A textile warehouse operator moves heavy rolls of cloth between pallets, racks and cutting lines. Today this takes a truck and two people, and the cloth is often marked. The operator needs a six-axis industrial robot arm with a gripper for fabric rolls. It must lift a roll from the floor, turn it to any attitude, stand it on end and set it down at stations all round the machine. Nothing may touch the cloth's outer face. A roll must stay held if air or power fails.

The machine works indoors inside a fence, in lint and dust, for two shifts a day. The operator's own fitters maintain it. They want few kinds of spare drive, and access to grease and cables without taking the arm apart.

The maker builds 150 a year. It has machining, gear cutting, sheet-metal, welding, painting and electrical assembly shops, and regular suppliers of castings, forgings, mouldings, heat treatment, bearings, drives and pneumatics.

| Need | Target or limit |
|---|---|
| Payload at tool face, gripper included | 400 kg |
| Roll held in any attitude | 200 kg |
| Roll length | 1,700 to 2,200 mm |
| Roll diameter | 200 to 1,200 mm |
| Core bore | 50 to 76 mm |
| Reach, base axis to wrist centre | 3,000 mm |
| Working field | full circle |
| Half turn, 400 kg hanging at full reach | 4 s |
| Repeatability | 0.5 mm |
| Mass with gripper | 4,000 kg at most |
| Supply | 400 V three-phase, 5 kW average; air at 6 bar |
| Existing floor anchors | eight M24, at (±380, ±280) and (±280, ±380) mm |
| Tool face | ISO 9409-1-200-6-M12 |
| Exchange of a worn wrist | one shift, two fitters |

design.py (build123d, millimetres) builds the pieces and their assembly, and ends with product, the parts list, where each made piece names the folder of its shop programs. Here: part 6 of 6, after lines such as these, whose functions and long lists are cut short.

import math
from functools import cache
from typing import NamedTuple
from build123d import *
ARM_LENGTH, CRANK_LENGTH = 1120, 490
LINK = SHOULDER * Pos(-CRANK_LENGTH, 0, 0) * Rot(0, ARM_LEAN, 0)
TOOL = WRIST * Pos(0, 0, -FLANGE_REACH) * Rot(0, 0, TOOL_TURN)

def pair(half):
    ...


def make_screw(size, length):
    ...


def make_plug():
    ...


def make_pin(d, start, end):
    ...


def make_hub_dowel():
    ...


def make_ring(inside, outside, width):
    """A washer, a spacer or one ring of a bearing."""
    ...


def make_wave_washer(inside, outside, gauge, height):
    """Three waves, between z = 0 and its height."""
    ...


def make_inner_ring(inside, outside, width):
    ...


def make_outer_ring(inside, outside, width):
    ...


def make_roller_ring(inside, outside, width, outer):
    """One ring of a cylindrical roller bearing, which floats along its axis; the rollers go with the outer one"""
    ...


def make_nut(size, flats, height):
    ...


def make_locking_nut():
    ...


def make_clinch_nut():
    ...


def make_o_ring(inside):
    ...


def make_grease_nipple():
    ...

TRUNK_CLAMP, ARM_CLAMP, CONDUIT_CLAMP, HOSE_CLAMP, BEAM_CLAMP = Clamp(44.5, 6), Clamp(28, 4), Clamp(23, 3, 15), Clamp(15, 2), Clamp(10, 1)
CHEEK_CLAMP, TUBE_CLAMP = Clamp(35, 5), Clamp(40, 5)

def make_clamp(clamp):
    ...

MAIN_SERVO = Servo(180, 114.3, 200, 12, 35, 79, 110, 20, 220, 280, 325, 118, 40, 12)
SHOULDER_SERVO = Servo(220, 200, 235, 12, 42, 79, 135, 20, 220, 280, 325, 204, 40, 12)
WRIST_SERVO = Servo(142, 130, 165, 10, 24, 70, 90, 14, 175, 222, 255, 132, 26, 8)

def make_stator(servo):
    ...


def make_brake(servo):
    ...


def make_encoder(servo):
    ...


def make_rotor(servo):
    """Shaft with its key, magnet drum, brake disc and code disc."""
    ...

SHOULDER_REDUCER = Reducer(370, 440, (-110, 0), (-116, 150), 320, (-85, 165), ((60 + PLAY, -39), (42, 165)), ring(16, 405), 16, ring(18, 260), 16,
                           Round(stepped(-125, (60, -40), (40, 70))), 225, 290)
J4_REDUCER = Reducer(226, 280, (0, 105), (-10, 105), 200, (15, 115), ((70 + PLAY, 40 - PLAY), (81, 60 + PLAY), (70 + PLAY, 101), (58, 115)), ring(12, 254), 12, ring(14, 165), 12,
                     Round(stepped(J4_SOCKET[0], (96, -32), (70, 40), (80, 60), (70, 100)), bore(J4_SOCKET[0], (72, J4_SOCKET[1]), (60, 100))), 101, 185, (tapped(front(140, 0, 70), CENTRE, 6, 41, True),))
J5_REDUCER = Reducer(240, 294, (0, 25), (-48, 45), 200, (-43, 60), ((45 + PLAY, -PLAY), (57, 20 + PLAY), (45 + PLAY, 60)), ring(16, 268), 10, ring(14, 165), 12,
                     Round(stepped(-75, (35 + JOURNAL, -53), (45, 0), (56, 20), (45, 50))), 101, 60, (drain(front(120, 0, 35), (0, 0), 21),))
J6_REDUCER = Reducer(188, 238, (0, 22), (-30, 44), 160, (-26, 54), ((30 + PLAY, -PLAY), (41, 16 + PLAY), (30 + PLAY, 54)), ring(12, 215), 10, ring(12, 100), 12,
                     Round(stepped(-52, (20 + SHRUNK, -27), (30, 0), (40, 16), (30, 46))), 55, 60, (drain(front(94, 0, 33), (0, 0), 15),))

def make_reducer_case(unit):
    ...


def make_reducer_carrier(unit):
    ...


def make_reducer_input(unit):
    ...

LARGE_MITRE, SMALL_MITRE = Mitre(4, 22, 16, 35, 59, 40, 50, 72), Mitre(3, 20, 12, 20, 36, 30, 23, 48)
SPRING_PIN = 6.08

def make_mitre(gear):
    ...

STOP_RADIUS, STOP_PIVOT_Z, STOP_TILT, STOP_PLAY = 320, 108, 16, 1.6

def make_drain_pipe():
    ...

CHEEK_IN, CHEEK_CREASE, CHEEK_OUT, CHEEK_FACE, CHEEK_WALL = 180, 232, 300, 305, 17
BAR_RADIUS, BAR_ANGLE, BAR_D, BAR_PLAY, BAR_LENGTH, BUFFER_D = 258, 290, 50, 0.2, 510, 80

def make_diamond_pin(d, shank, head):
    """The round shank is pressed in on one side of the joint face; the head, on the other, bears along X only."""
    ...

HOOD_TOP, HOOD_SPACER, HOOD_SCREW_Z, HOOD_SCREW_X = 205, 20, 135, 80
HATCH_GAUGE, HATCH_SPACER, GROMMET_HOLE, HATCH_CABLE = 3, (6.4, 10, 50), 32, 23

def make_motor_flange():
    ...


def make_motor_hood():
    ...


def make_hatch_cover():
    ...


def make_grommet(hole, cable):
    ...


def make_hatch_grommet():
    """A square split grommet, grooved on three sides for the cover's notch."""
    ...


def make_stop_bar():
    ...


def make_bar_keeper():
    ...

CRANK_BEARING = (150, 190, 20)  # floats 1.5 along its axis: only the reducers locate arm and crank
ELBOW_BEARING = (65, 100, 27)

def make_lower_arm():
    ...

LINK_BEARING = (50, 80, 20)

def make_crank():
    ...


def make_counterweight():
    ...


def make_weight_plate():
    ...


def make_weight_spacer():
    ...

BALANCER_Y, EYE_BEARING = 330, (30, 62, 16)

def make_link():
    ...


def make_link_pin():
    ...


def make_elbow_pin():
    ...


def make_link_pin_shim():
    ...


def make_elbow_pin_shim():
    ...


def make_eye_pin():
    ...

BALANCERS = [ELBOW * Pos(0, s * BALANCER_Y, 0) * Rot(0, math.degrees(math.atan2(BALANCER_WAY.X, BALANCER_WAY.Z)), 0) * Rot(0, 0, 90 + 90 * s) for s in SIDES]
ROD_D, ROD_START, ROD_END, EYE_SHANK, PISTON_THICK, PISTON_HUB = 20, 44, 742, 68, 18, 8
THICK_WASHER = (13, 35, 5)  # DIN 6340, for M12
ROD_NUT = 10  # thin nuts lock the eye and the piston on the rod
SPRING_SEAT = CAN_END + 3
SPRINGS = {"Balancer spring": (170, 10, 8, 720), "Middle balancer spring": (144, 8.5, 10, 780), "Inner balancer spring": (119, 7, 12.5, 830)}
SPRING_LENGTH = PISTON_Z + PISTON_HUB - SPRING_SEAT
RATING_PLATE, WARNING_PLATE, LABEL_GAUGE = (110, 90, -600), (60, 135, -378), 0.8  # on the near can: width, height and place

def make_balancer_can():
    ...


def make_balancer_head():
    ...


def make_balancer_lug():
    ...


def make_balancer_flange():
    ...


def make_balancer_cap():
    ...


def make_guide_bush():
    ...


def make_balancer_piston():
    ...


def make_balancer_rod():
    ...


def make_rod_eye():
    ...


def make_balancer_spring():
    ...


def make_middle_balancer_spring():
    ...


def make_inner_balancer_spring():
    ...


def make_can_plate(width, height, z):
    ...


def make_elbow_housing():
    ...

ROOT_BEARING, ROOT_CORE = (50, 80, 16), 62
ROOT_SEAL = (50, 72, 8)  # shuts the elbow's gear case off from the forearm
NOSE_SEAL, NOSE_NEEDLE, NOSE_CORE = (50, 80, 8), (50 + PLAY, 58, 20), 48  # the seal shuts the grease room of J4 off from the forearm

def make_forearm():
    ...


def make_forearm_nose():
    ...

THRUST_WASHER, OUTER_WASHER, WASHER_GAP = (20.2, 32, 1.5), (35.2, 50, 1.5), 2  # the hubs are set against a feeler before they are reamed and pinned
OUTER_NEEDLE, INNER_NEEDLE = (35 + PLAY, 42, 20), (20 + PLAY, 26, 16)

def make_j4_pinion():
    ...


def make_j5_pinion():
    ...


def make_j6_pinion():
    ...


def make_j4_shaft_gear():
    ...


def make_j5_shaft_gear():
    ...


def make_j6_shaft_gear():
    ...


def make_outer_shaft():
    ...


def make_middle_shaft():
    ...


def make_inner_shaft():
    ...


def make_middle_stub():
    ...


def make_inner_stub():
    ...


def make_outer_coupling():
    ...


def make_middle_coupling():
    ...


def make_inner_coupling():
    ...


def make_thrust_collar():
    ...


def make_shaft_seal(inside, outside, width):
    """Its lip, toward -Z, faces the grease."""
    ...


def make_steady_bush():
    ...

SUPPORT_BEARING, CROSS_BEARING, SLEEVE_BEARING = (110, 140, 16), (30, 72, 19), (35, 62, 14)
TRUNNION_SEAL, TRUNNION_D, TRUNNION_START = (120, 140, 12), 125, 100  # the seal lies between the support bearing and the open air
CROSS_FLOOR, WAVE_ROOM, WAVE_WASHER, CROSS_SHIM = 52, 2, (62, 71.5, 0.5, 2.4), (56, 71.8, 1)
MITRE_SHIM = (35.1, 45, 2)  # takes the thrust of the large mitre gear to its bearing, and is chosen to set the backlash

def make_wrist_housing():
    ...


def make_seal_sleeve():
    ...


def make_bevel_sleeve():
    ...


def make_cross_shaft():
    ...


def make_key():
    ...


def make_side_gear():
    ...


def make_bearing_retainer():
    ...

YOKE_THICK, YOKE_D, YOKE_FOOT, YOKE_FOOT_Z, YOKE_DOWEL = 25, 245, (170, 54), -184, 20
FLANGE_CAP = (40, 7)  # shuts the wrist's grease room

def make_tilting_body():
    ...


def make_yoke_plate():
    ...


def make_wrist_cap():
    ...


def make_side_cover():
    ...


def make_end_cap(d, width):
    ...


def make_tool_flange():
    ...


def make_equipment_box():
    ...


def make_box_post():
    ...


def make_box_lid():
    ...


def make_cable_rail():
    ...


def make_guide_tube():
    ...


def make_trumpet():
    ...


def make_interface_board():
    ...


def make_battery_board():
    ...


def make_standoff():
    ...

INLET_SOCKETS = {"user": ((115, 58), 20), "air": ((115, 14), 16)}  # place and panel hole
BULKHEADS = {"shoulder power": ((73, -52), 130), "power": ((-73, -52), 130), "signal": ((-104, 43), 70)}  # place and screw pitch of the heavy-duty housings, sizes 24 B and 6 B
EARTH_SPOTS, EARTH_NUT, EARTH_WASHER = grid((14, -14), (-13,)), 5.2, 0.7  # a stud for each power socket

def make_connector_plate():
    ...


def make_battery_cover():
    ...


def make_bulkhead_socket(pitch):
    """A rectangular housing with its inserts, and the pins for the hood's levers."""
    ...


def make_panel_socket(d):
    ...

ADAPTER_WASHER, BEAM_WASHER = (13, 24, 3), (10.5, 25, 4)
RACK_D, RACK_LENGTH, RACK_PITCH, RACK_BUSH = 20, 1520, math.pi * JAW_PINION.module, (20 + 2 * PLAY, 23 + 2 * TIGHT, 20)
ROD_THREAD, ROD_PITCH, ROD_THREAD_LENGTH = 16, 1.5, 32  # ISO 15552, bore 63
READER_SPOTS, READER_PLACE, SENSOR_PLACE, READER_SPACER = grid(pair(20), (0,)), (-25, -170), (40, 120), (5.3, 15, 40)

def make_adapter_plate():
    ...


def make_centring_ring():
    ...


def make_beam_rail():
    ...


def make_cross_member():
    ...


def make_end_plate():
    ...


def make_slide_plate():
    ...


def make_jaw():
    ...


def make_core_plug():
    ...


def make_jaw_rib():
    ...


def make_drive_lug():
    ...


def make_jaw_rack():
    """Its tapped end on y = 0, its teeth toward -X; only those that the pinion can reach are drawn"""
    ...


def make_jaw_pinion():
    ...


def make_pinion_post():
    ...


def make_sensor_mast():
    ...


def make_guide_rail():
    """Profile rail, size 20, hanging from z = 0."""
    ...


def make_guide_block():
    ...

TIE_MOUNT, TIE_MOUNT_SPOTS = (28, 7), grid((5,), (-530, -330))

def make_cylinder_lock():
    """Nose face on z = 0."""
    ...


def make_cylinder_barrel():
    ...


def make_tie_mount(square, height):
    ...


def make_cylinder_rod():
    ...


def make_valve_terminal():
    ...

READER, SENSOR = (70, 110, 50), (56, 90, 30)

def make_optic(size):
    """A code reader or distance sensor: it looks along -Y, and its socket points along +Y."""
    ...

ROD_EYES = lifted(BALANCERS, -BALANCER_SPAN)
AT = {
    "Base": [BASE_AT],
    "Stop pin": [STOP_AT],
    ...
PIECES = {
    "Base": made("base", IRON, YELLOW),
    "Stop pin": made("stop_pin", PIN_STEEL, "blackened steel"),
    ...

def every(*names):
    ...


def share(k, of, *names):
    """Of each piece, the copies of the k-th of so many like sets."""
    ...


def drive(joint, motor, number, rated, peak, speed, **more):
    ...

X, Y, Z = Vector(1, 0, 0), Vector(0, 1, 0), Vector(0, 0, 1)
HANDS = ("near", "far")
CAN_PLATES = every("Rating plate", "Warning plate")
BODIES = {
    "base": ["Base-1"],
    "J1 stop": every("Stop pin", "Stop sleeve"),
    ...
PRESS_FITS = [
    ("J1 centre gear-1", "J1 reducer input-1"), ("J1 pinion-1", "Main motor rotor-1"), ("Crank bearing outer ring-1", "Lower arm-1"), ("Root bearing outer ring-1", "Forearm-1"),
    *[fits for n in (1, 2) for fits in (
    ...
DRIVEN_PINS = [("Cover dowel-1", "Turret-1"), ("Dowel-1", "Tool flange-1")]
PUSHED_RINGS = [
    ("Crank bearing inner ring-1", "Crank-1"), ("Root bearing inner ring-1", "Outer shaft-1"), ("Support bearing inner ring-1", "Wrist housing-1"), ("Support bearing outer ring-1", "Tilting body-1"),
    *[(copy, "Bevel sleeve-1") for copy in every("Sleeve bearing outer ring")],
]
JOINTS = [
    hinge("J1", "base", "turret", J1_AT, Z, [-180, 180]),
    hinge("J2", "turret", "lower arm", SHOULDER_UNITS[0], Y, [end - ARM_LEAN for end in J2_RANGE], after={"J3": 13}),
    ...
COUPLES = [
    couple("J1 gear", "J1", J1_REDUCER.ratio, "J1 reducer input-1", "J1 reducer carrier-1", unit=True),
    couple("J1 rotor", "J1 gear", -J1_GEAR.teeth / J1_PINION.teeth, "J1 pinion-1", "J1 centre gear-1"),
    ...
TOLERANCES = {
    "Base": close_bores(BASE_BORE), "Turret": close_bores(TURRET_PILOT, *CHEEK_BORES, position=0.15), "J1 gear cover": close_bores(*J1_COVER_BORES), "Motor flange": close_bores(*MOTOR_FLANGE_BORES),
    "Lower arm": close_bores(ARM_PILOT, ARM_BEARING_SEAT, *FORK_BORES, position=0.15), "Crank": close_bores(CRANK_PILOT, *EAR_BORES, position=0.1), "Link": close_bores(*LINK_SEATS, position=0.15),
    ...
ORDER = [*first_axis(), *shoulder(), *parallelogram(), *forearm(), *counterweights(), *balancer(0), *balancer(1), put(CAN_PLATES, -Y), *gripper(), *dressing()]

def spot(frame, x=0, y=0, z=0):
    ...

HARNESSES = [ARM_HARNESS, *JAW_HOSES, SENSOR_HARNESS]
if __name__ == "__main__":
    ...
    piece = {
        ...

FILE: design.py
        "Shoulder motor brake": make_brake(SHOULDER_SERVO),
        "Shoulder motor encoder": make_encoder(SHOULDER_SERVO),
        "Wrist motor stator": make_stator(WRIST_SERVO),
        "Wrist motor rotor": make_rotor(WRIST_SERVO),
        "Wrist motor brake": make_brake(WRIST_SERVO),
        "Wrist motor encoder": make_encoder(WRIST_SERVO),
        "Motor seal": make_o_ring(MAIN_SERVO.seal),
        "Shoulder motor seal": make_o_ring(SHOULDER_SERVO.seal),
        "Wrist motor seal": make_o_ring(WRIST_SERVO.seal),
        "Main motor screw": make_screw(12, 35),
        "Input gear screw": make_screw(12, 150),
        "Wrist motor screw": make_screw(10, 30),
        "Shoulder reducer case": make_reducer_case(SHOULDER_REDUCER),
        "Shoulder reducer carrier": make_reducer_carrier(SHOULDER_REDUCER),
        "Shoulder reducer input": make_reducer_input(SHOULDER_REDUCER),
        "Shoulder reducer seal": make_o_ring(SHOULDER_REDUCER.seal),
        "Shoulder carrier screw": make_screw(16, 200),
        "Motor flange seal": make_o_ring(SHOULDER_REDUCER.seal),
        "Motor flange": make_motor_flange(),
        "Shoulder case screw": make_screw(16, 160),
        "Motor hood": make_motor_hood(),
        "Hood spacer": make_ring(8.4, 18, HOOD_SPACER),
        "Hood screw": make_screw(8, 35),
        "Hatch cover": make_hatch_cover(),
        "Hatch spacer": make_ring(*HATCH_SPACER),
        "Hatch screw": make_screw(6, 65),
        "Hatch grommet": make_hatch_grommet(),
        "Box grommet": make_grommet(GROMMET_HOLE, 7),
        "Shoulder buffer": make_ring(BAR_D, BUFFER_D, 2 * CHEEK_IN),
        "Stop bar": make_stop_bar(),
        "Bar keeper": make_bar_keeper(),
        "Keeper screw": make_screw(8, 16),
        "Grease nipple": make_grease_nipple(),
        "Drain plug": make_plug(),
        "Drain pipe": make_drain_pipe(),
        "Lower arm": make_lower_arm(),
        "Crank": make_crank(),
        "Crank bearing inner ring": make_roller_ring(*CRANK_BEARING, outer=False),
        "Crank bearing outer ring": make_roller_ring(*CRANK_BEARING, outer=True),
        "Counterweight": make_counterweight(),
        "Counterweight screw": make_screw(20, 70),
        "Weight plate": make_weight_plate(),
        "Weight spacer": make_weight_spacer(),
        "Tie rod": make_pin(24, -500, 0),
        "Tie washer": make_ring(25, 44, 4),
        "Tie nut": make_nut(24, 36, 21.5),
        "Link": make_link(),
        "Link bearing inner ring": make_inner_ring(*LINK_BEARING),
        "Link bearing outer ring": make_outer_ring(*LINK_BEARING),
        "Link pin": make_link_pin(),
        "Link pin shim": make_link_pin_shim(),
        "Link pin screw": make_screw(8, 20),
        "Elbow housing": make_elbow_housing(),
        "Elbow bearing inner ring": make_inner_ring(*ELBOW_BEARING),
        "Elbow bearing outer ring": make_outer_ring(*ELBOW_BEARING),
        "Elbow pin": make_elbow_pin(),
        "Elbow pin shim": make_elbow_pin_shim(),
        "Elbow pin screw": make_screw(12, 35),
        "Eye pin": make_eye_pin(),
        "Eye bearing inner ring": make_inner_ring(*EYE_BEARING),
        "Eye bearing outer ring": make_outer_ring(*EYE_BEARING),
        "Eye washer": make_ring(*THICK_WASHER),
        "Trunnion screw": make_screw(12, 20),
        "Eye pin screw": make_screw(12, 80),
        "Balancer can": make_balancer_can(),
        "Balancer head": make_balancer_head(),
        "Balancer lug": make_balancer_lug(),
        "Balancer flange": make_balancer_flange(),
        "Balancer cap": make_balancer_cap(),
        "Lug screw": make_screw(10, 30),
        "Balancer cap screw": make_screw(6, 20),
        "Guide bush": make_guide_bush(),
        "Balancer piston": make_balancer_piston(),
        "Balancer rod": make_balancer_rod(),
        "Rod nut": make_nut(ROD_D, 30, ROD_NUT),
        "Rod eye": make_rod_eye(),
        "Balancer spring": make_balancer_spring(),
        "Middle balancer spring": make_middle_balancer_spring(),
        "Inner balancer spring": make_inner_balancer_spring(),
        "Rating plate": make_can_plate(*RATING_PLATE),
        "Warning plate": make_can_plate(*WARNING_PLATE),
        "Forearm": make_forearm(),
        "Forearm nose": make_forearm_nose(),
        "Nose screw": make_screw(12, 45),
        "Nose dowel": make_diamond_pin(10, -12, 12),
        "Nose seal": make_shaft_seal(*NOSE_SEAL),
        "Nose needle bearing": make_ring(*NOSE_NEEDLE),
        "Forearm screw": make_screw(16, 45),
        "Root seal": make_shaft_seal(*ROOT_SEAL),
        "Root bearing inner ring": make_inner_ring(*ROOT_BEARING),
        "Root bearing outer ring": make_outer_ring(*ROOT_BEARING),
        "J4 pinion": make_j4_pinion(),

        "J4 shaft gear": make_j4_shaft_gear(),
        "J5 pinion": make_j5_pinion(),
        "J5 shaft gear": make_j5_shaft_gear(),
        "J6 pinion": make_j6_pinion(),
        "J6 shaft gear": make_j6_shaft_gear(),
        "Gear washer": make_ring(9, 30, 3),
        "J4 pinion screw": make_screw(8, 60),
        "J5 pinion screw": make_screw(8, 25),
        "Gear screw": make_screw(8, 16),
        "Outer shaft": make_outer_shaft(),
        "Middle shaft": make_middle_shaft(),
        "Inner shaft": make_inner_shaft(),
        "Outer coupling": make_outer_coupling(),
        "Middle coupling": make_middle_coupling(),
        "Inner coupling": make_inner_coupling(),
        "Middle stub": make_middle_stub(),
        "Inner stub": make_inner_stub(),
        "Thrust collar": make_thrust_collar(),
        "Steady bush": make_steady_bush(),
        "Hub dowel": make_hub_dowel(),
        "Cross pin": make_pin(SPRING_PIN, 0, 32),
        "Outer needle bearing": make_ring(*OUTER_NEEDLE),
        "Inner needle bearing": make_ring(*INNER_NEEDLE),
        "Thrust washer": make_ring(*THRUST_WASHER),
        "Outer thrust washer": make_ring(*OUTER_WASHER),
        "J4 reducer case": make_reducer_case(J4_REDUCER),
        "J4 reducer carrier": make_reducer_carrier(J4_REDUCER),
        "J4 reducer input": make_reducer_input(J4_REDUCER),
        "J4 reducer seal": make_o_ring(J4_REDUCER.seal),
        "J4 carrier seal": make_o_ring(J4_REDUCER.output_seal),
        "J4 case screw": make_screw(12, 45),
        "J4 carrier screw": make_screw(12, 120),
        "Wrist housing": make_wrist_housing(),
        "Seal sleeve": make_seal_sleeve(),
        "Bevel sleeve": make_bevel_sleeve(),
        "Sleeve screw": make_screw(5, 16),
        "Sleeve bearing inner ring": make_inner_ring(*SLEEVE_BEARING),
        "Sleeve bearing outer ring": make_outer_ring(*SLEEVE_BEARING),
        "Mitre shim": make_ring(*MITRE_SHIM),
        "Large mitre gear": make_mitre(LARGE_MITRE),
        "Small mitre gear": make_mitre(SMALL_MITRE),
        "J5 reducer case": make_reducer_case(J5_REDUCER),
        "J5 reducer carrier": make_reducer_carrier(J5_REDUCER),
        "J5 reducer input": make_reducer_input(J5_REDUCER),
        "J5 reducer seal": make_o_ring(J5_REDUCER.seal),
        "Wrist carrier seal": make_o_ring(J5_REDUCER.output_seal),
        "J5 case screw": make_screw(10, 45),
        "Tilting body": make_tilting_body(),
        "Trunnion seal": make_shaft_seal(*TRUNNION_SEAL),
        "Support bearing inner ring": make_inner_ring(*SUPPORT_BEARING),
        "Support bearing outer ring": make_outer_ring(*SUPPORT_BEARING),
        "Cross shaft": make_cross_shaft(),
        "Cross bearing inner ring": make_inner_ring(*CROSS_BEARING),
        "Cross bearing outer ring": make_outer_ring(*CROSS_BEARING),
        "Wave washer": make_wave_washer(*WAVE_WASHER),
        "Cross shaft shim": make_ring(*CROSS_SHIM),
        "Bearing retainer": make_bearing_retainer(),
        "Retainer screw": make_screw(5, 12),
        "Key": make_key(),
        "Side gear": make_side_gear(),
        "Side cover": make_side_cover(),
        "Side cover screw": make_screw(6, 16),
        "Yoke plate": make_yoke_plate(),
        "J5 carrier screw": make_screw(12, 35),
        "Yoke screw": make_screw(16, 50),
        "Yoke dowel": make_pin(YOKE_DOWEL, 0, 50),
        "Dowel": make_pin(12, 0, 30),
        "Wrist cap": make_wrist_cap(),
        "Wrist cap screw": make_screw(6, 30),
        "J6 reducer case": make_reducer_case(J6_REDUCER),
        "J6 reducer carrier": make_reducer_carrier(J6_REDUCER),
        "J6 reducer input": make_reducer_input(J6_REDUCER),
        "J6 reducer seal": make_o_ring(J6_REDUCER.seal),
        "J6 case screw": make_screw(10, 40),
        "Tool flange": make_tool_flange(),
        "Flange cap": make_end_cap(*FLANGE_CAP),
        "J6 carrier screw": make_screw(12, 30),
        "Equipment box": make_equipment_box(),
        "Box screw": make_screw(8, 16),
        "Box lid": make_box_lid(),
        "Lid screw": make_screw(5, 8),
        "Lid nut": make_clinch_nut(),
        "Box post": make_box_post(),
        "Post screw": make_screw(6, 16),
        "Cable rail": make_cable_rail(),
        "Rail screw": make_screw(6, 20),
        "Clamp nut": make_locking_nut(),
        "Battery board": make_battery_board(),
        "Interface board": make_interface_board(),
        "Board standoff": make_standoff(),
        "Board screw": make_screw(3, 6),
        "Connector plate": make_connector_plate(),
        "Connector plate screw": make_screw(6, 12),
        "Battery cover": make_battery_cover(),
        "Battery cover screw": make_screw(5, 10),
        "Battery cover nut": make_clinch_nut(),
        "Earth screw": make_screw(6, 20),
        "Earth lock washer": make_ring(6.4, 11, EARTH_WASHER),
        "Earth nut": make_nut(6, 10, EARTH_NUT),
        "Shoulder power socket": make_bulkhead_socket(BULKHEADS["shoulder power"][1]),
        "Power socket": make_bulkhead_socket(BULKHEADS["power"][1]),
        "Signal socket": make_bulkhead_socket(BULKHEADS["signal"][1]),
        "Socket screw": make_screw(4, 8),
        "User socket": make_panel_socket(INLET_SOCKETS["user"][1]),
        "User socket nut": make_nut(INLET_SOCKETS["user"][1], INLET_SOCKETS["user"][1] + 6, 5),
        "Air inlet": make_panel_socket(INLET_SOCKETS["air"][1]),
        "Air inlet nut": make_nut(INLET_SOCKETS["air"][1], INLET_SOCKETS["air"][1] + 6, 5),
        "Trunk clamp": make_clamp(TRUNK_CLAMP),
        "Trunk clamp screw": make_screw(6, TRUNK_CLAMP.screw),
        "Cheek clamp": make_clamp(CHEEK_CLAMP),
        "Cheek clamp screw": make_screw(6, CHEEK_CLAMP.screw),
        "Loom clamp": make_clamp(ARM_CLAMP),
        "Loom clamp screw": make_screw(6, ARM_CLAMP.screw),
        "Tube clamp": make_clamp(TUBE_CLAMP),
        "Tube clamp screw": make_screw(6, TUBE_CLAMP.screw),
        "Conduit clamp": make_clamp(CONDUIT_CLAMP),
        "Conduit clamp screw": make_screw(6, CONDUIT_CLAMP.screw),
        "Hose clamp": make_clamp(HOSE_CLAMP),
        "Hose clamp screw": make_screw(6, HOSE_CLAMP.screw),
        "Beam clamp": make_clamp(BEAM_CLAMP),
        "Tie mount": make_tie_mount(*TIE_MOUNT),
        "Beam clamp screw": make_screw(6, BEAM_CLAMP.screw),
        "Guide tube": make_guide_tube(),
        "Trumpet": make_trumpet(),
        "Adapter plate": make_adapter_plate(),
        "Centring ring": make_centring_ring(),
        "Adapter washer": make_ring(*ADAPTER_WASHER),
        "Adapter screw": make_screw(12, 40),
        "Beam rail": make_beam_rail(),
        "Beam screw": make_screw(10, 150),
        "Beam washer": make_ring(*BEAM_WASHER),
        "Beam nut": make_nut(10, 16, 10),
        "Cross member": make_cross_member(),
        "Member screw": make_screw(8, 55),
        "Cylinder barrel": make_cylinder_barrel(),
        "Cylinder lock": make_cylinder_lock(),
        "Cylinder rod": make_cylinder_rod(),
        "Cylinder nut": make_nut(ROD_THREAD, 24, 8),
        "Cylinder screw": make_screw(8, 35),
        "Guide rail": make_guide_rail(),
        "Guide block": make_guide_block(),
        "Guide screw": make_screw(5, 20),
        "Slide plate": make_slide_plate(),
        "Block screw": make_screw(5, 16),
        "Drive lug": make_drive_lug(),
        "Drive lug screw": make_screw(10, 35),
        "Jaw rack": make_jaw_rack(),
        "Rack screw": make_screw(10, 40),
        "Rack bush": make_ring(*RACK_BUSH),
        "Jaw pinion": make_jaw_pinion(),
        "Pinion post": make_pinion_post(),
        "Pinion washer": make_ring(*THICK_WASHER),
        "Pinion post screw": make_screw(12, 90),
        "Jaw": make_jaw(),
        "Jaw rib": make_jaw_rib(),
        "Core plug": make_core_plug(),
        "Core plug washer": make_ring(*THICK_WASHER),
        "Core plug screw": make_screw(12, 30),
        "Rib screw": make_screw(8, 30),
        "Face screw": make_screw(8, 20),
        "End plate": make_end_plate(),
        "End plate screw": make_screw(8, 30),
        "Sensor mast": make_sensor_mast(),
        "Mast screw": make_screw(8, 20),
        "Code reader": make_optic(READER),
        "Distance sensor": make_optic(SENSOR),
        "Optic screw": make_screw(5, 20),
        "Reader spacer": make_ring(*READER_SPACER),
        "Reader screw": make_screw(5, 60),
        "Valve terminal": make_valve_terminal(),
        "Valve screw": make_screw(5, 20),
    }
    assembly = Compound(children=[
        *[at * piece["Base"] for at in AT["Base"]],  # Base
        *[at * piece["Stop pin"] for at in AT["Stop pin"]],  # Stop pin
        *[at * piece["Stop sleeve"] for at in AT["Stop sleeve"]],  # Stop sleeve
        *[at * piece["Stop pivot"] for at in AT["Stop pivot"]],  # Stop pivot
        *[at * piece["J1 reducer case"] for at in AT["J1 reducer case"]],  # J1 reducer case
        *[at * piece["J1 reducer carrier"] for at in AT["J1 reducer carrier"]],  # J1 reducer carrier
        *[at * piece["J1 reducer input"] for at in AT["J1 reducer input"]],  # J1 reducer input
        *[at * piece["J1 reducer seal"] for at in AT["J1 reducer seal"]],  # J1 reducer seal
        *[at * piece["Cable tube seal"] for at in AT["Cable tube seal"]],  # Cable tube seal
        *[at * piece["Carrier seal"] for at in AT["Carrier seal"]],  # Carrier seal
        *[at * piece["J1 case screw"] for at in AT["J1 case screw"]],  # J1 case screw
        *[at * piece["Turret"] for at in AT["Turret"]],  # Turret
        *[at * piece["Turret screw"] for at in AT["Turret screw"]],  # Turret screw
        *[at * piece["Turret dowel"] for at in AT["Turret dowel"]],  # Turret dowel
        *[at * piece["J1 centre gear"] for at in AT["J1 centre gear"]],  # J1 centre gear
        *[at * piece["J1 pinion"] for at in AT["J1 pinion"]],  # J1 pinion
        *[at * piece["J1 pinion washer"] for at in AT["J1 pinion washer"]],  # J1 pinion washer
        *[at * piece["J1 pinion screw"] for at in AT["J1 pinion screw"]],  # J1 pinion screw
        *[at * piece["J1 gear cover"] for at in AT["J1 gear cover"]],  # J1 gear cover
        *[at * piece["Cover dowel"] for at in AT["Cover dowel"]],  # Cover dowel
        *[at * piece["Diamond pin"] for at in AT["Diamond pin"]],  # Diamond pin
        *[at * piece["Gear cover screw"] for at in AT["Gear cover screw"]],  # Gear cover screw
        *[at * piece["Cable tube"] for at in AT["Cable tube"]],  # Cable tube
        *[at * piece["Cable tube screw"] for at in AT["Cable tube screw"]],  # Cable tube screw
        *[at * piece["Tube liner"] for at in AT["Tube liner"]],  # Tube liner
        *[at * piece["Main motor stator"] for at in AT["Main motor stator"]],  # Main motor stator
        *[at * piece["Main motor rotor"] for at in AT["Main motor rotor"]],  # Main motor rotor
        *[at * piece["Main motor brake"] for at in AT["Main motor brake"]],  # Main motor brake
        *[at * piece["Main motor encoder"] for at in AT["Main motor encoder"]],  # Main motor encoder
        *[at * piece["Shoulder motor stator"] for at in AT["Shoulder motor stator"]],  # Shoulder motor stator
        *[at * piece["Shoulder motor rotor"] for at in AT["Shoulder motor rotor"]],  # Shoulder motor rotor
        *[at * piece["Shoulder motor brake"] for at in AT["Shoulder motor brake"]],  # Shoulder motor brake
        *[at * piece["Shoulder motor encoder"] for at in AT["Shoulder motor encoder"]],  # Shoulder motor encoder
        *[at * piece["Wrist motor stator"] for at in AT["Wrist motor stator"]],  # Wrist motor stator
        *[at * piece["Wrist motor rotor"] for at in AT["Wrist motor rotor"]],  # Wrist motor rotor
        *[at * piece["Wrist motor brake"] for at in AT["Wrist motor brake"]],  # Wrist motor brake
        *[at * piece["Wrist motor encoder"] for at in AT["Wrist motor encoder"]],  # Wrist motor encoder
        *[at * piece["Motor seal"] for at in AT["Motor seal"]],  # Motor seal
        *[at * piece["Shoulder motor seal"] for at in AT["Shoulder motor seal"]],  # Shoulder motor seal
        *[at * piece["Wrist motor seal"] for at in AT["Wrist motor seal"]],  # Wrist motor seal
        *[at * piece["Main motor screw"] for at in AT["Main motor screw"]],  # Main motor screw
        *[at * piece["Input gear screw"] for at in AT["Input gear screw"]],  # Input gear screw
        *[at * piece["Wrist motor screw"] for at in AT["Wrist motor screw"]],  # Wrist motor screw
        *[at * piece["Shoulder reducer case"] for at in AT["Shoulder reducer case"]],  # Shoulder reducer case
        *[at * piece["Shoulder reducer carrier"] for at in AT["Shoulder reducer carrier"]],  # Shoulder reducer carrier
        *[at * piece["Shoulder reducer input"] for at in AT["Shoulder reducer input"]],  # Shoulder reducer input
        *[at * piece["Shoulder reducer seal"] for at in AT["Shoulder reducer seal"]],  # Shoulder reducer seal
        *[at * piece["Shoulder carrier screw"] for at in AT["Shoulder carrier screw"]],  # Shoulder carrier screw
        *[at * piece["Motor flange seal"] for at in AT["Motor flange seal"]],  # Motor flange seal
        *[at * piece["Motor flange"] for at in AT["Motor flange"]],  # Motor flange
        *[at * piece["Shoulder case screw"] for at in AT["Shoulder case screw"]],  # Shoulder case screw
        *[at * piece["Motor hood"] for at in AT["Motor hood"]],  # Motor hood
        *[at * piece["Hood spacer"] for at in AT["Hood spacer"]],  # Hood spacer
        *[at * piece["Hood screw"] for at in AT["Hood screw"]],  # Hood screw
        *[at * piece["Hatch cover"] for at in AT["Hatch cover"]],  # Hatch cover
        *[at * piece["Hatch spacer"] for at in AT["Hatch spacer"]],  # Hatch spacer
        *[at * piece["Hatch screw"] for at in AT["Hatch screw"]],  # Hatch screw
        *[at * piece["Hatch grommet"] for at in AT["Hatch grommet"]],  # Hatch grommet
        *[at * piece["Box grommet"] for at in AT["Box grommet"]],  # Box grommet
        *[at * piece["Shoulder buffer"] for at in AT["Shoulder buffer"]],  # Shoulder buffer
        *[at * piece["Stop bar"] for at in AT["Stop bar"]],  # Stop bar
        *[at * piece["Bar keeper"] for at in AT["Bar keeper"]],  # Bar keeper
        *[at * piece["Keeper screw"] for at in AT["Keeper screw"]],  # Keeper screw
        *[at * piece["Grease nipple"] for at in AT["Grease nipple"]],  # Grease nipple
        *[at * piece["Drain plug"] for at in AT["Drain plug"]],  # Drain plug
        *[at * piece["Drain pipe"] for at in AT["Drain pipe"]],  # Drain pipe
        *[at * piece["Lower arm"] for at in AT["Lower arm"]],  # Lower arm
        *[at * piece["Crank"] for at in AT["Crank"]],  # Crank
        *[at * piece["Crank bearing inner ring"] for at in AT["Crank bearing inner ring"]],  # Crank bearing inner ring
        *[at * piece["Crank bearing outer ring"] for at in AT["Crank bearing outer ring"]],  # Crank bearing outer ring
        *[at * piece["Counterweight"] for at in AT["Counterweight"]],  # Counterweight
        *[at * piece["Counterweight screw"] for at in AT["Counterweight screw"]],  # Counterweight screw
        *[at * piece["Weight plate"] for at in AT["Weight plate"]],  # Weight plate
        *[at * piece["Weight spacer"] for at in AT["Weight spacer"]],  # Weight spacer
        *[at * piece["Tie rod"] for at in AT["Tie rod"]],  # Tie rod
        *[at * piece["Tie washer"] for at in AT["Tie washer"]],  # Tie washer
        *[at * piece["Tie nut"] for at in AT["Tie nut"]],  # Tie nut
        *[at * piece["Link"] for at in AT["Link"]],  # Link
        *[at * piece["Link bearing inner ring"] for at in AT["Link bearing inner ring"]],  # Link bearing inner ring
        *[at * piece["Link bearing outer ring"] for at in AT["Link bearing outer ring"]],  # Link bearing outer ring
        *[at * piece["Link pin"] for at in AT["Link pin"]],  # Link pin
        *[at * piece["Link pin shim"] for at in AT["Link pin shim"]],  # Link pin shim
        *[at * piece["Link pin screw"] for at in AT["Link pin screw"]],  # Link pin screw
        *[at * piece["Elbow housing"] for at in AT["Elbow housing"]],  # Elbow housing
        *[at * piece["Elbow bearing inner ring"] for at in AT["Elbow bearing inner ring"]],  # Elbow bearing inner ring
        *[at * piece["Elbow bearing outer ring"] for at in AT["Elbow bearing outer ring"]],  # Elbow bearing outer ring
        *[at * piece["Elbow pin"] for at in AT["Elbow pin"]],  # Elbow pin
        *[at * piece["Elbow pin shim"] for at in AT["Elbow pin shim"]],  # Elbow pin shim
        *[at * piece["Elbow pin screw"] for at in AT["Elbow pin screw"]],  # Elbow pin screw
        *[at * piece["Eye pin"] for at in AT["Eye pin"]],  # Eye pin
        *[at * piece["Eye bearing inner ring"] for at in AT["Eye bearing inner ring"]],  # Eye bearing inner ring
        *[at * piece["Eye bearing outer ring"] for at in AT["Eye bearing outer ring"]],  # Eye bearing outer ring
        *[at * piece["Eye washer"] for at in AT["Eye washer"]],  # Eye washer
        *[at * piece["Trunnion screw"] for at in AT["Trunnion screw"]],  # Trunnion screw
        *[at * piece["Eye pin screw"] for at in AT["Eye pin screw"]],  # Eye pin screw
        *[at * piece["Balancer can"] for at in AT["Balancer can"]],  # Balancer can
        *[at * piece["Balancer head"] for at in AT["Balancer head"]],  # Balancer head
        *[at * piece["Balancer lug"] for at in AT["Balancer lug"]],  # Balancer lug
        *[at * piece["Balancer flange"] for at in AT["Balancer flange"]],  # Balancer flange
        *[at * piece["Balancer cap"] for at in AT["Balancer cap"]],  # Balancer cap
        *[at * piece["Lug screw"] for at in AT["Lug screw"]],  # Lug screw
        *[at * piece["Balancer cap screw"] for at in AT["Balancer cap screw"]],  # Balancer cap screw
        *[at * piece["Guide bush"] for at in AT["Guide bush"]],  # Guide bush
        *[at * piece["Balancer piston"] for at in AT["Balancer piston"]],  # Balancer piston
        *[at * piece["Balancer rod"] for at in AT["Balancer rod"]],  # Balancer rod
        *[at * piece["Rod nut"] for at in AT["Rod nut"]],  # Rod nut
        *[at * piece["Rod eye"] for at in AT["Rod eye"]],  # Rod eye
        *[at * piece["Balancer spring"] for at in AT["Balancer spring"]],  # Balancer spring
        *[at * piece["Middle balancer spring"] for at in AT["Middle balancer spring"]],  # Middle balancer spring
        *[at * piece["Inner balancer spring"] for at in AT["Inner balancer spring"]],  # Inner balancer spring
        *[at * piece["Rating plate"] for at in AT["Rating plate"]],  # Rating plate
        *[at * piece["Warning plate"] for at in AT["Warning plate"]],  # Warning plate
        *[at * piece["Forearm"] for at in AT["Forearm"]],  # Forearm
        *[at * piece["Forearm nose"] for at in AT["Forearm nose"]],  # Forearm nose
        *[at * piece["Nose screw"] for at in AT["Nose screw"]],  # Nose screw
        *[at * piece["Nose dowel"] for at in AT["Nose dowel"]],  # Nose dowel
        *[at * piece["Nose seal"] for at in AT["Nose seal"]],  # Nose seal
        *[at * piece["Nose needle bearing"] for at in AT["Nose needle bearing"]],  # Nose needle bearing
        *[at * piece["Forearm screw"] for at in AT["Forearm screw"]],  # Forearm screw
        *[at * piece["Root seal"] for at in AT["Root seal"]],  # Root seal
        *[at * piece["Root bearing inner ring"] for at in AT["Root bearing inner ring"]],  # Root bearing inner ring
        *[at * piece["Root bearing outer ring"] for at in AT["Root bearing outer ring"]],  # Root bearing outer ring
        *[at * piece["J4 pinion"] for at in AT["J4 pinion"]],  # J4 pinion
        *[at * piece["J4 shaft gear"] for at in AT["J4 shaft gear"]],  # J4 shaft gear
        *[at * piece["J5 pinion"] for at in AT["J5 pinion"]],  # J5 pinion
        *[at * piece["J5 shaft gear"] for at in AT["J5 shaft gear"]],  # J5 shaft gear
        *[at * piece["J6 pinion"] for at in AT["J6 pinion"]],  # J6 pinion
        *[at * piece["J6 shaft gear"] for at in AT["J6 shaft gear"]],  # J6 shaft gear
        *[at * piece["Gear washer"] for at in AT["Gear washer"]],  # Gear washer
        *[at * piece["J4 pinion screw"] for at in AT["J4 pinion screw"]],  # J4 pinion screw
        *[at * piece["J5 pinion screw"] for at in AT["J5 pinion screw"]],  # J5 pinion screw
        *[at * piece["Gear screw"] for at in AT["Gear screw"]],  # Gear screw
        *[at * piece["Outer shaft"] for at in AT["Outer shaft"]],  # Outer shaft
        *[at * piece["Middle shaft"] for at in AT["Middle shaft"]],  # Middle shaft
        *[at * piece["Inner shaft"] for at in AT["Inner shaft"]],  # Inner shaft
        *[at * piece["Outer coupling"] for at in AT["Outer coupling"]],  # Outer coupling
        *[at * piece["Middle coupling"] for at in AT["Middle coupling"]],  # Middle coupling
        *[at * piece["Inner coupling"] for at in AT["Inner coupling"]],  # Inner coupling
        *[at * piece["Middle stub"] for at in AT["Middle stub"]],  # Middle stub
        *[at * piece["Inner stub"] for at in AT["Inner stub"]],  # Inner stub
        *[at * piece["Thrust collar"] for at in AT["Thrust collar"]],  # Thrust collar
        *[at * piece["Steady bush"] for at in AT["Steady bush"]],  # Steady bush
        *[at * piece["Hub dowel"] for at in AT["Hub dowel"]],  # Hub dowel
        *[at * piece["Cross pin"] for at in AT["Cross pin"]],  # Cross pin
        *[at * piece["Outer needle bearing"] for at in AT["Outer needle bearing"]],  # Outer needle bearing
        *[at * piece["Inner needle bearing"] for at in AT["Inner needle bearing"]],  # Inner needle bearing
        *[at * piece["Thrust washer"] for at in AT["Thrust washer"]],  # Thrust washer
        *[at * piece["Outer thrust washer"] for at in AT["Outer thrust washer"]],  # Outer thrust washer
        *[at * piece["J4 reducer case"] for at in AT["J4 reducer case"]],  # J4 reducer case
        *[at * piece["J4 reducer carrier"] for at in AT["J4 reducer carrier"]],  # J4 reducer carrier
        *[at * piece["J4 reducer input"] for at in AT["J4 reducer input"]],  # J4 reducer input
        *[at * piece["J4 reducer seal"] for at in AT["J4 reducer seal"]],  # J4 reducer seal
        *[at * piece["J4 carrier seal"] for at in AT["J4 carrier seal"]],  # J4 carrier seal
        *[at * piece["J4 case screw"] for at in AT["J4 case screw"]],  # J4 case screw
        *[at * piece["J4 carrier screw"] for at in AT["J4 carrier screw"]],  # J4 carrier screw
        *[at * piece["Wrist housing"] for at in AT["Wrist housing"]],  # Wrist housing
        *[at * piece["Seal sleeve"] for at in AT["Seal sleeve"]],  # Seal sleeve
        *[at * piece["Bevel sleeve"] for at in AT["Bevel sleeve"]],  # Bevel sleeve
        *[at * piece["Sleeve screw"] for at in AT["Sleeve screw"]],  # Sleeve screw
        *[at * piece["Sleeve bearing inner ring"] for at in AT["Sleeve bearing inner ring"]],  # Sleeve bearing inner ring
        *[at * piece["Sleeve bearing outer ring"] for at in AT["Sleeve bearing outer ring"]],  # Sleeve bearing outer ring
        *[at * piece["Mitre shim"] for at in AT["Mitre shim"]],  # Mitre shim
        *[at * piece["Large mitre gear"] for at in AT["Large mitre gear"]],  # Large mitre gear
        *[at * piece["Small mitre gear"] for at in AT["Small mitre gear"]],  # Small mitre gear
        *[at * piece["J5 reducer case"] for at in AT["J5 reducer case"]],  # J5 reducer case
        *[at * piece["J5 reducer carrier"] for at in AT["J5 reducer carrier"]],  # J5 reducer carrier
        *[at * piece["J5 reducer input"] for at in AT["J5 reducer input"]],  # J5 reducer input
        *[at * piece["J5 reducer seal"] for at in AT["J5 reducer seal"]],  # J5 reducer seal
        *[at * piece["Wrist carrier seal"] for at in AT["Wrist carrier seal"]],  # Wrist carrier seal
        *[at * piece["J5 case screw"] for at in AT["J5 case screw"]],  # J5 case screw
        *[at * piece["Tilting body"] for at in AT["Tilting body"]],  # Tilting body
        *[at * piece["Trunnion seal"] for at in AT["Trunnion seal"]],  # Trunnion seal
        *[at * piece["Support bearing inner ring"] for at in AT["Support bearing inner ring"]],  # Support bearing inner ring
        *[at * piece["Support bearing outer ring"] for at in AT["Support bearing outer ring"]],  # Support bearing outer ring
        *[at * piece["Cross shaft"] for at in AT["Cross shaft"]],  # Cross shaft
        *[at * piece["Cross bearing inner ring"] for at in AT["Cross bearing inner ring"]],  # Cross bearing inner ring
        *[at * piece["Cross bearing outer ring"] for at in AT["Cross bearing outer ring"]],  # Cross bearing outer ring
        *[at * piece["Wave washer"] for at in AT["Wave washer"]],  # Wave washer
        *[at * piece["Cross shaft shim"] for at in AT["Cross shaft shim"]],  # Cross shaft shim
        *[at * piece["Bearing retainer"] for at in AT["Bearing retainer"]],  # Bearing retainer
        *[at * piece["Retainer screw"] for at in AT["Retainer screw"]],  # Retainer screw
        *[at * piece["Key"] for at in AT["Key"]],  # Key
        *[at * piece["Side gear"] for at in AT["Side gear"]],  # Side gear
        *[at * piece["Side cover"] for at in AT["Side cover"]],  # Side cover
        *[at * piece["Side cover screw"] for at in AT["Side cover screw"]],  # Side cover screw
        *[at * piece["Yoke plate"] for at in AT["Yoke plate"]],  # Yoke plate
        *[at * piece["J5 carrier screw"] for at in AT["J5 carrier screw"]],  # J5 carrier screw
        *[at * piece["Yoke screw"] for at in AT["Yoke screw"]],  # Yoke screw
        *[at * piece["Yoke dowel"] for at in AT["Yoke dowel"]],  # Yoke dowel
        *[at * piece["Dowel"] for at in AT["Dowel"]],  # Dowel
        *[at * piece["Wrist cap"] for at in AT["Wrist cap"]],  # Wrist cap
        *[at * piece["Wrist cap screw"] for at in AT["Wrist cap screw"]],  # Wrist cap screw
        *[at * piece["J6 reducer case"] for at in AT["J6 reducer case"]],  # J6 reducer case
        *[at * piece["J6 reducer carrier"] for at in AT["J6 reducer carrier"]],  # J6 reducer carrier
        *[at * piece["J6 reducer input"] for at in AT["J6 reducer input"]],  # J6 reducer input
        *[at * piece["J6 reducer seal"] for at in AT["J6 reducer seal"]],  # J6 reducer seal
        *[at * piece["J6 case screw"] for at in AT["J6 case screw"]],  # J6 case screw
        *[at * piece["Tool flange"] for at in AT["Tool flange"]],  # Tool flange
        *[at * piece["Flange cap"] for at in AT["Flange cap"]],  # Flange cap
        *[at * piece["J6 carrier screw"] for at in AT["J6 carrier screw"]],  # J6 carrier screw
        *[at * piece["Equipment box"] for at in AT["Equipment box"]],  # Equipment box
        *[at * piece["Box screw"] for at in AT["Box screw"]],  # Box screw
        *[at * piece["Box lid"] for at in AT["Box lid"]],  # Box lid
        *[at * piece["Lid screw"] for at in AT["Lid screw"]],  # Lid screw
        *[at * piece["Lid nut"] for at in AT["Lid nut"]],  # Lid nut
        *[at * piece["Box post"] for at in AT["Box post"]],  # Box post
        *[at * piece["Post screw"] for at in AT["Post screw"]],  # Post screw
        *[at * piece["Cable rail"] for at in AT["Cable rail"]],  # Cable rail
        *[at * piece["Rail screw"] for at in AT["Rail screw"]],  # Rail screw
        *[at * piece["Clamp nut"] for at in AT["Clamp nut"]],  # Clamp nut
        *[at * piece["Battery board"] for at in AT["Battery board"]],  # Battery board
        *[at * piece["Interface board"] for at in AT["Interface board"]],  # Interface board
        *[at * piece["Board standoff"] for at in AT["Board standoff"]],  # Board standoff
        *[at * piece["Board screw"] for at in AT["Board screw"]],  # Board screw
        *[at * piece["Connector plate"] for at in AT["Connector plate"]],  # Connector plate
        *[at * piece["Connector plate screw"] for at in AT["Connector plate screw"]],  # Connector plate screw
        *[at * piece["Battery cover"] for at in AT["Battery cover"]],  # Battery cover
        *[at * piece["Battery cover screw"] for at in AT["Battery cover screw"]],  # Battery cover screw
        *[at * piece["Battery cover nut"] for at in AT["Battery cover nut"]],  # Battery cover nut
        *[at * piece["Earth screw"] for at in AT["Earth screw"]],  # Earth screw
        *[at * piece["Earth lock washer"] for at in AT["Earth lock washer"]],  # Earth lock washer
        *[at * piece["Earth nut"] for at in AT["Earth nut"]],  # Earth nut
        *[at * piece["Shoulder power socket"] for at in AT["Shoulder power socket"]],  # Shoulder power socket
        *[at * piece["Power socket"] for at in AT["Power socket"]],  # Power socket
        *[at * piece["Signal socket"] for at in AT["Signal socket"]],  # Signal socket
        *[at * piece["Socket screw"] for at in AT["Socket screw"]],  # Socket screw
        *[at * piece["User socket"] for at in AT["User socket"]],  # User socket
        *[at * piece["User socket nut"] for at in AT["User socket nut"]],  # User socket nut
        *[at * piece["Air inlet"] for at in AT["Air inlet"]],  # Air inlet
        *[at * piece["Air inlet nut"] for at in AT["Air inlet nut"]],  # Air inlet nut
        *[at * piece["Trunk clamp"] for at in AT["Trunk clamp"]],  # Trunk clamp
        *[at * piece["Trunk clamp screw"] for at in AT["Trunk clamp screw"]],  # Trunk clamp screw
        *[at * piece["Cheek clamp"] for at in AT["Cheek clamp"]],  # Cheek clamp
        *[at * piece["Cheek clamp screw"] for at in AT["Cheek clamp screw"]],  # Cheek clamp screw
        *[at * piece["Loom clamp"] for at in AT["Loom clamp"]],  # Loom clamp
        *[at * piece["Loom clamp screw"] for at in AT["Loom clamp screw"]],  # Loom clamp screw
        *[at * piece["Tube clamp"] for at in AT["Tube clamp"]],  # Tube clamp
        *[at * piece["Tube clamp screw"] for at in AT["Tube clamp screw"]],  # Tube clamp screw
        *[at * piece["Conduit clamp"] for at in AT["Conduit clamp"]],  # Conduit clamp
        *[at * piece["Conduit clamp screw"] for at in AT["Conduit clamp screw"]],  # Conduit clamp screw
        *[at * piece["Hose clamp"] for at in AT["Hose clamp"]],  # Hose clamp
        *[at * piece["Hose clamp screw"] for at in AT["Hose clamp screw"]],  # Hose clamp screw
        *[at * piece["Beam clamp"] for at in AT["Beam clamp"]],  # Beam clamp
        *[at * piece["Tie mount"] for at in AT["Tie mount"]],  # Tie mount
        *[at * piece["Beam clamp screw"] for at in AT["Beam clamp screw"]],  # Beam clamp screw
        *[at * piece["Guide tube"] for at in AT["Guide tube"]],  # Guide tube
        *[at * piece["Trumpet"] for at in AT["Trumpet"]],  # Trumpet
        *[at * piece["Adapter plate"] for at in AT["Adapter plate"]],  # Adapter plate
        *[at * piece["Centring ring"] for at in AT["Centring ring"]],  # Centring ring
        *[at * piece["Adapter washer"] for at in AT["Adapter washer"]],  # Adapter washer
        *[at * piece["Adapter screw"] for at in AT["Adapter screw"]],  # Adapter screw
        *[at * piece["Beam rail"] for at in AT["Beam rail"]],  # Beam rail
        *[at * piece["Beam screw"] for at in AT["Beam screw"]],  # Beam screw
        *[at * piece["Beam washer"] for at in AT["Beam washer"]],  # Beam washer
        *[at * piece["Beam nut"] for at in AT["Beam nut"]],  # Beam nut
        *[at * piece["Cross member"] for at in AT["Cross member"]],  # Cross member
        *[at * piece["Member screw"] for at in AT["Member screw"]],  # Member screw
        *[at * piece["Cylinder barrel"] for at in AT["Cylinder barrel"]],  # Cylinder barrel
        *[at * piece["Cylinder lock"] for at in AT["Cylinder lock"]],  # Cylinder lock
        *[at * piece["Cylinder rod"] for at in AT["Cylinder rod"]],  # Cylinder rod
        *[at * piece["Cylinder nut"] for at in AT["Cylinder nut"]],  # Cylinder nut
        *[at * piece["Cylinder screw"] for at in AT["Cylinder screw"]],  # Cylinder screw
        *[at * piece["Guide rail"] for at in AT["Guide rail"]],  # Guide rail
        *[at * piece["Guide block"] for at in AT["Guide block"]],  # Guide block
        *[at * piece["Guide screw"] for at in AT["Guide screw"]],  # Guide screw
        *[at * piece["Slide plate"] for at in AT["Slide plate"]],  # Slide plate
        *[at * piece["Block screw"] for at in AT["Block screw"]],  # Block screw
        *[at * piece["Drive lug"] for at in AT["Drive lug"]],  # Drive lug
        *[at * piece["Drive lug screw"] for at in AT["Drive lug screw"]],  # Drive lug screw
        *[at * piece["Jaw rack"] for at in AT["Jaw rack"]],  # Jaw rack
        *[at * piece["Rack screw"] for at in AT["Rack screw"]],  # Rack screw
        *[at * piece["Rack bush"] for at in AT["Rack bush"]],  # Rack bush
        *[at * piece["Jaw pinion"] for at in AT["Jaw pinion"]],  # Jaw pinion
        *[at * piece["Pinion post"] for at in AT["Pinion post"]],  # Pinion post
        *[at * piece["Pinion washer"] for at in AT["Pinion washer"]],  # Pinion washer
        *[at * piece["Pinion post screw"] for at in AT["Pinion post screw"]],  # Pinion post screw
        *[at * piece["Jaw"] for at in AT["Jaw"]],  # Jaw
        *[at * piece["Jaw rib"] for at in AT["Jaw rib"]],  # Jaw rib
        *[at * piece["Core plug"] for at in AT["Core plug"]],  # Core plug
        *[at * piece["Core plug washer"] for at in AT["Core plug washer"]],  # Core plug washer
        *[at * piece["Core plug screw"] for at in AT["Core plug screw"]],  # Core plug screw
        *[at * piece["Rib screw"] for at in AT["Rib screw"]],  # Rib screw
        *[at * piece["Face screw"] for at in AT["Face screw"]],  # Face screw
        *[at * piece["End plate"] for at in AT["End plate"]],  # End plate
        *[at * piece["End plate screw"] for at in AT["End plate screw"]],  # End plate screw
        *[at * piece["Sensor mast"] for at in AT["Sensor mast"]],  # Sensor mast
        *[at * piece["Mast screw"] for at in AT["Mast screw"]],  # Mast screw
        *[at * piece["Code reader"] for at in AT["Code reader"]],  # Code reader
        *[at * piece["Distance sensor"] for at in AT["Distance sensor"]],  # Distance sensor
        *[at * piece["Optic screw"] for at in AT["Optic screw"]],  # Optic screw
        *[at * piece["Reader spacer"] for at in AT["Reader spacer"]],  # Reader spacer
        *[at * piece["Reader screw"] for at in AT["Reader screw"]],  # Reader screw
        *[at * piece["Valve terminal"] for at in AT["Valve terminal"]],  # Valve terminal
        *[at * piece["Valve screw"] for at in AT["Valve screw"]],  # Valve screw
    ])
    product = {
        "name": "Six-axis parallel-link industrial robot arm with fabric roll gripper",
        "yearly": 150,
        "pieces": PIECES,
        "bodies": BODIES,
        # The J1 gear cover, the forearm's root flange and the wrist's side cover are laid in flange sealant, which is not drawn
        # The balancers' heads and flanges are MAG welded all round to their cans.
        "joins": [[*fits, "press"] for fits in PRESS_FITS + DRIVEN_PINS + PUSHED_RINGS] + [[copy, "Guide tube-1", "clamp"] for copy in every("Tube clamp")]
                 + [[copy, "Cable tube-1", "snap"] for copy in every("Tube liner")]
                 + [[f"Balancer {end}-{n}", f"Balancer can-{n}", "weld"] for end in ("head", "flange") for n in (1, 2)]
                 + [["Steady bush-1", "Inner shaft-1", "glue"], *[[copy, "Balancer can-1", "glue"] for copy in CAN_PLATES]]
                 + [[copy, f"Cylinder barrel-{k + 1}", "glue"] for k in (0, 1) for copy in share(k, 2, "Tie mount")],
        "joints": JOINTS,
        "loops": [{"between": ["link", "forearm"], "at": (LINK * Pos(0, 0, ARM_LENGTH)).position, "axis": Y},
                  *[{"between": [f"{hand} rod", "turret"], "at": eye.position, "axis": Y} for hand, eye in zip(HANDS, ROD_EYES)]],
        "couples": COUPLES,
        "followers": [{"joint": "J1 stop", "between": ["Stop sleeve-1", "Turret-1"], "pushed": True}],
        "stops": [{"joint": "J1 stop", "at": end, "between": ["Stop pin-1", "Base-1"]} for end in pair(STOP_TILT)],
        "springs": [{"copy": f"{name}-{k + 1}", "from": [f"{hand} can", spot(BALANCERS[k], z=SPRING_SEAT)], "to": [f"{hand} rod", spot(BALANCERS[k], z=SPRING_SEAT + SPRING_LENGTH)]}
                    for k, hand in enumerate(HANDS) for name in SPRINGS],
        # Standing with 400 kg, J2 carries up to 12,700 N m before its balancers and J3 9,700 N m. Their motors give 80 x 225 x 0.8 = 14,400 N m without end, and their brakes hold 27,000.
        # The wrist's motors give 23 x 202 x 0.76 = 3,530 N m at J4 and J5, where their brakes hold 6,000, and 23 x 110 x 0.76 = 1,920 N m at J6. The peaks are the amplifiers' limits.
        "drives": [drive("J1", "Main motor", 1, 7000, 17500, 80), drive("J2", "Shoulder motor", 1, 14000, 22500, 80), drive("J3", "Shoulder motor", 2, 14000, 22500, 80),
                   drive("J4", "Wrist motor", 1, 3400, 8500, 100), drive("J5", "Wrist motor", 2, 3400, 8500, 100, **{"with": "J4"}), drive("J6", "Wrist motor", 3, 1725, 4310, 160, **{"with": "J5"}),
                   *[{"joint": f"{hand} jaw", "by": share(k, 2, "Cylinder barrel", "Cylinder rod"), "rated": 1500, "peak": 1680, "speed": 300} for k, hand in enumerate(HANDS)]],
        # The 400 kg include the gripper, and hold within the wrist's 3,400 N m. That leaves 260 kg for a roll, with the tool axis up to 65 degrees from plumb; one of 230 kg may be held in any pose.
        "tools": [{"on": "Tool flange-1", "at": TOOL.position, "payload_kg": 400}],
        "harnesses": HARNESSES,
        "tolerances": TOLERANCES,
        "order": ORDER,
        "show": [{"move": {"J1": -25, "J2": 28, "J3": 32, "J5": -32, "J6": -20}, "seconds": 1.4},
                 {"move": {"near jaw": 300}, "seconds": 1},
                 {"move": {"J1": 10, "J2": -12, "J3": -10, "J4": 15, "J5": 10, "J6": 10}, "seconds": 1.3},
                 {"move": {"J1": 75, "J2": 22, "J3": 26, "J4": 0, "J5": -26, "J6": 80}, "seconds": 1.5},
                 {"move": {"near jaw": 0}, "seconds": 1},
                 {"move": {"J1": 0, "J2": 0, "J3": 0, "J5": 0, "J6": 0}, "seconds": 1.5}],
        # It is anchored by eight M24 bolts, and works inside a fence.
        "stands": False,
        "mounted": ["Base-1"],
        "spec": {"grams": 3250000, "volts": 400, "watts": 5000, "mates": [["Tool flange-1", "PCD 200"]]},
    }
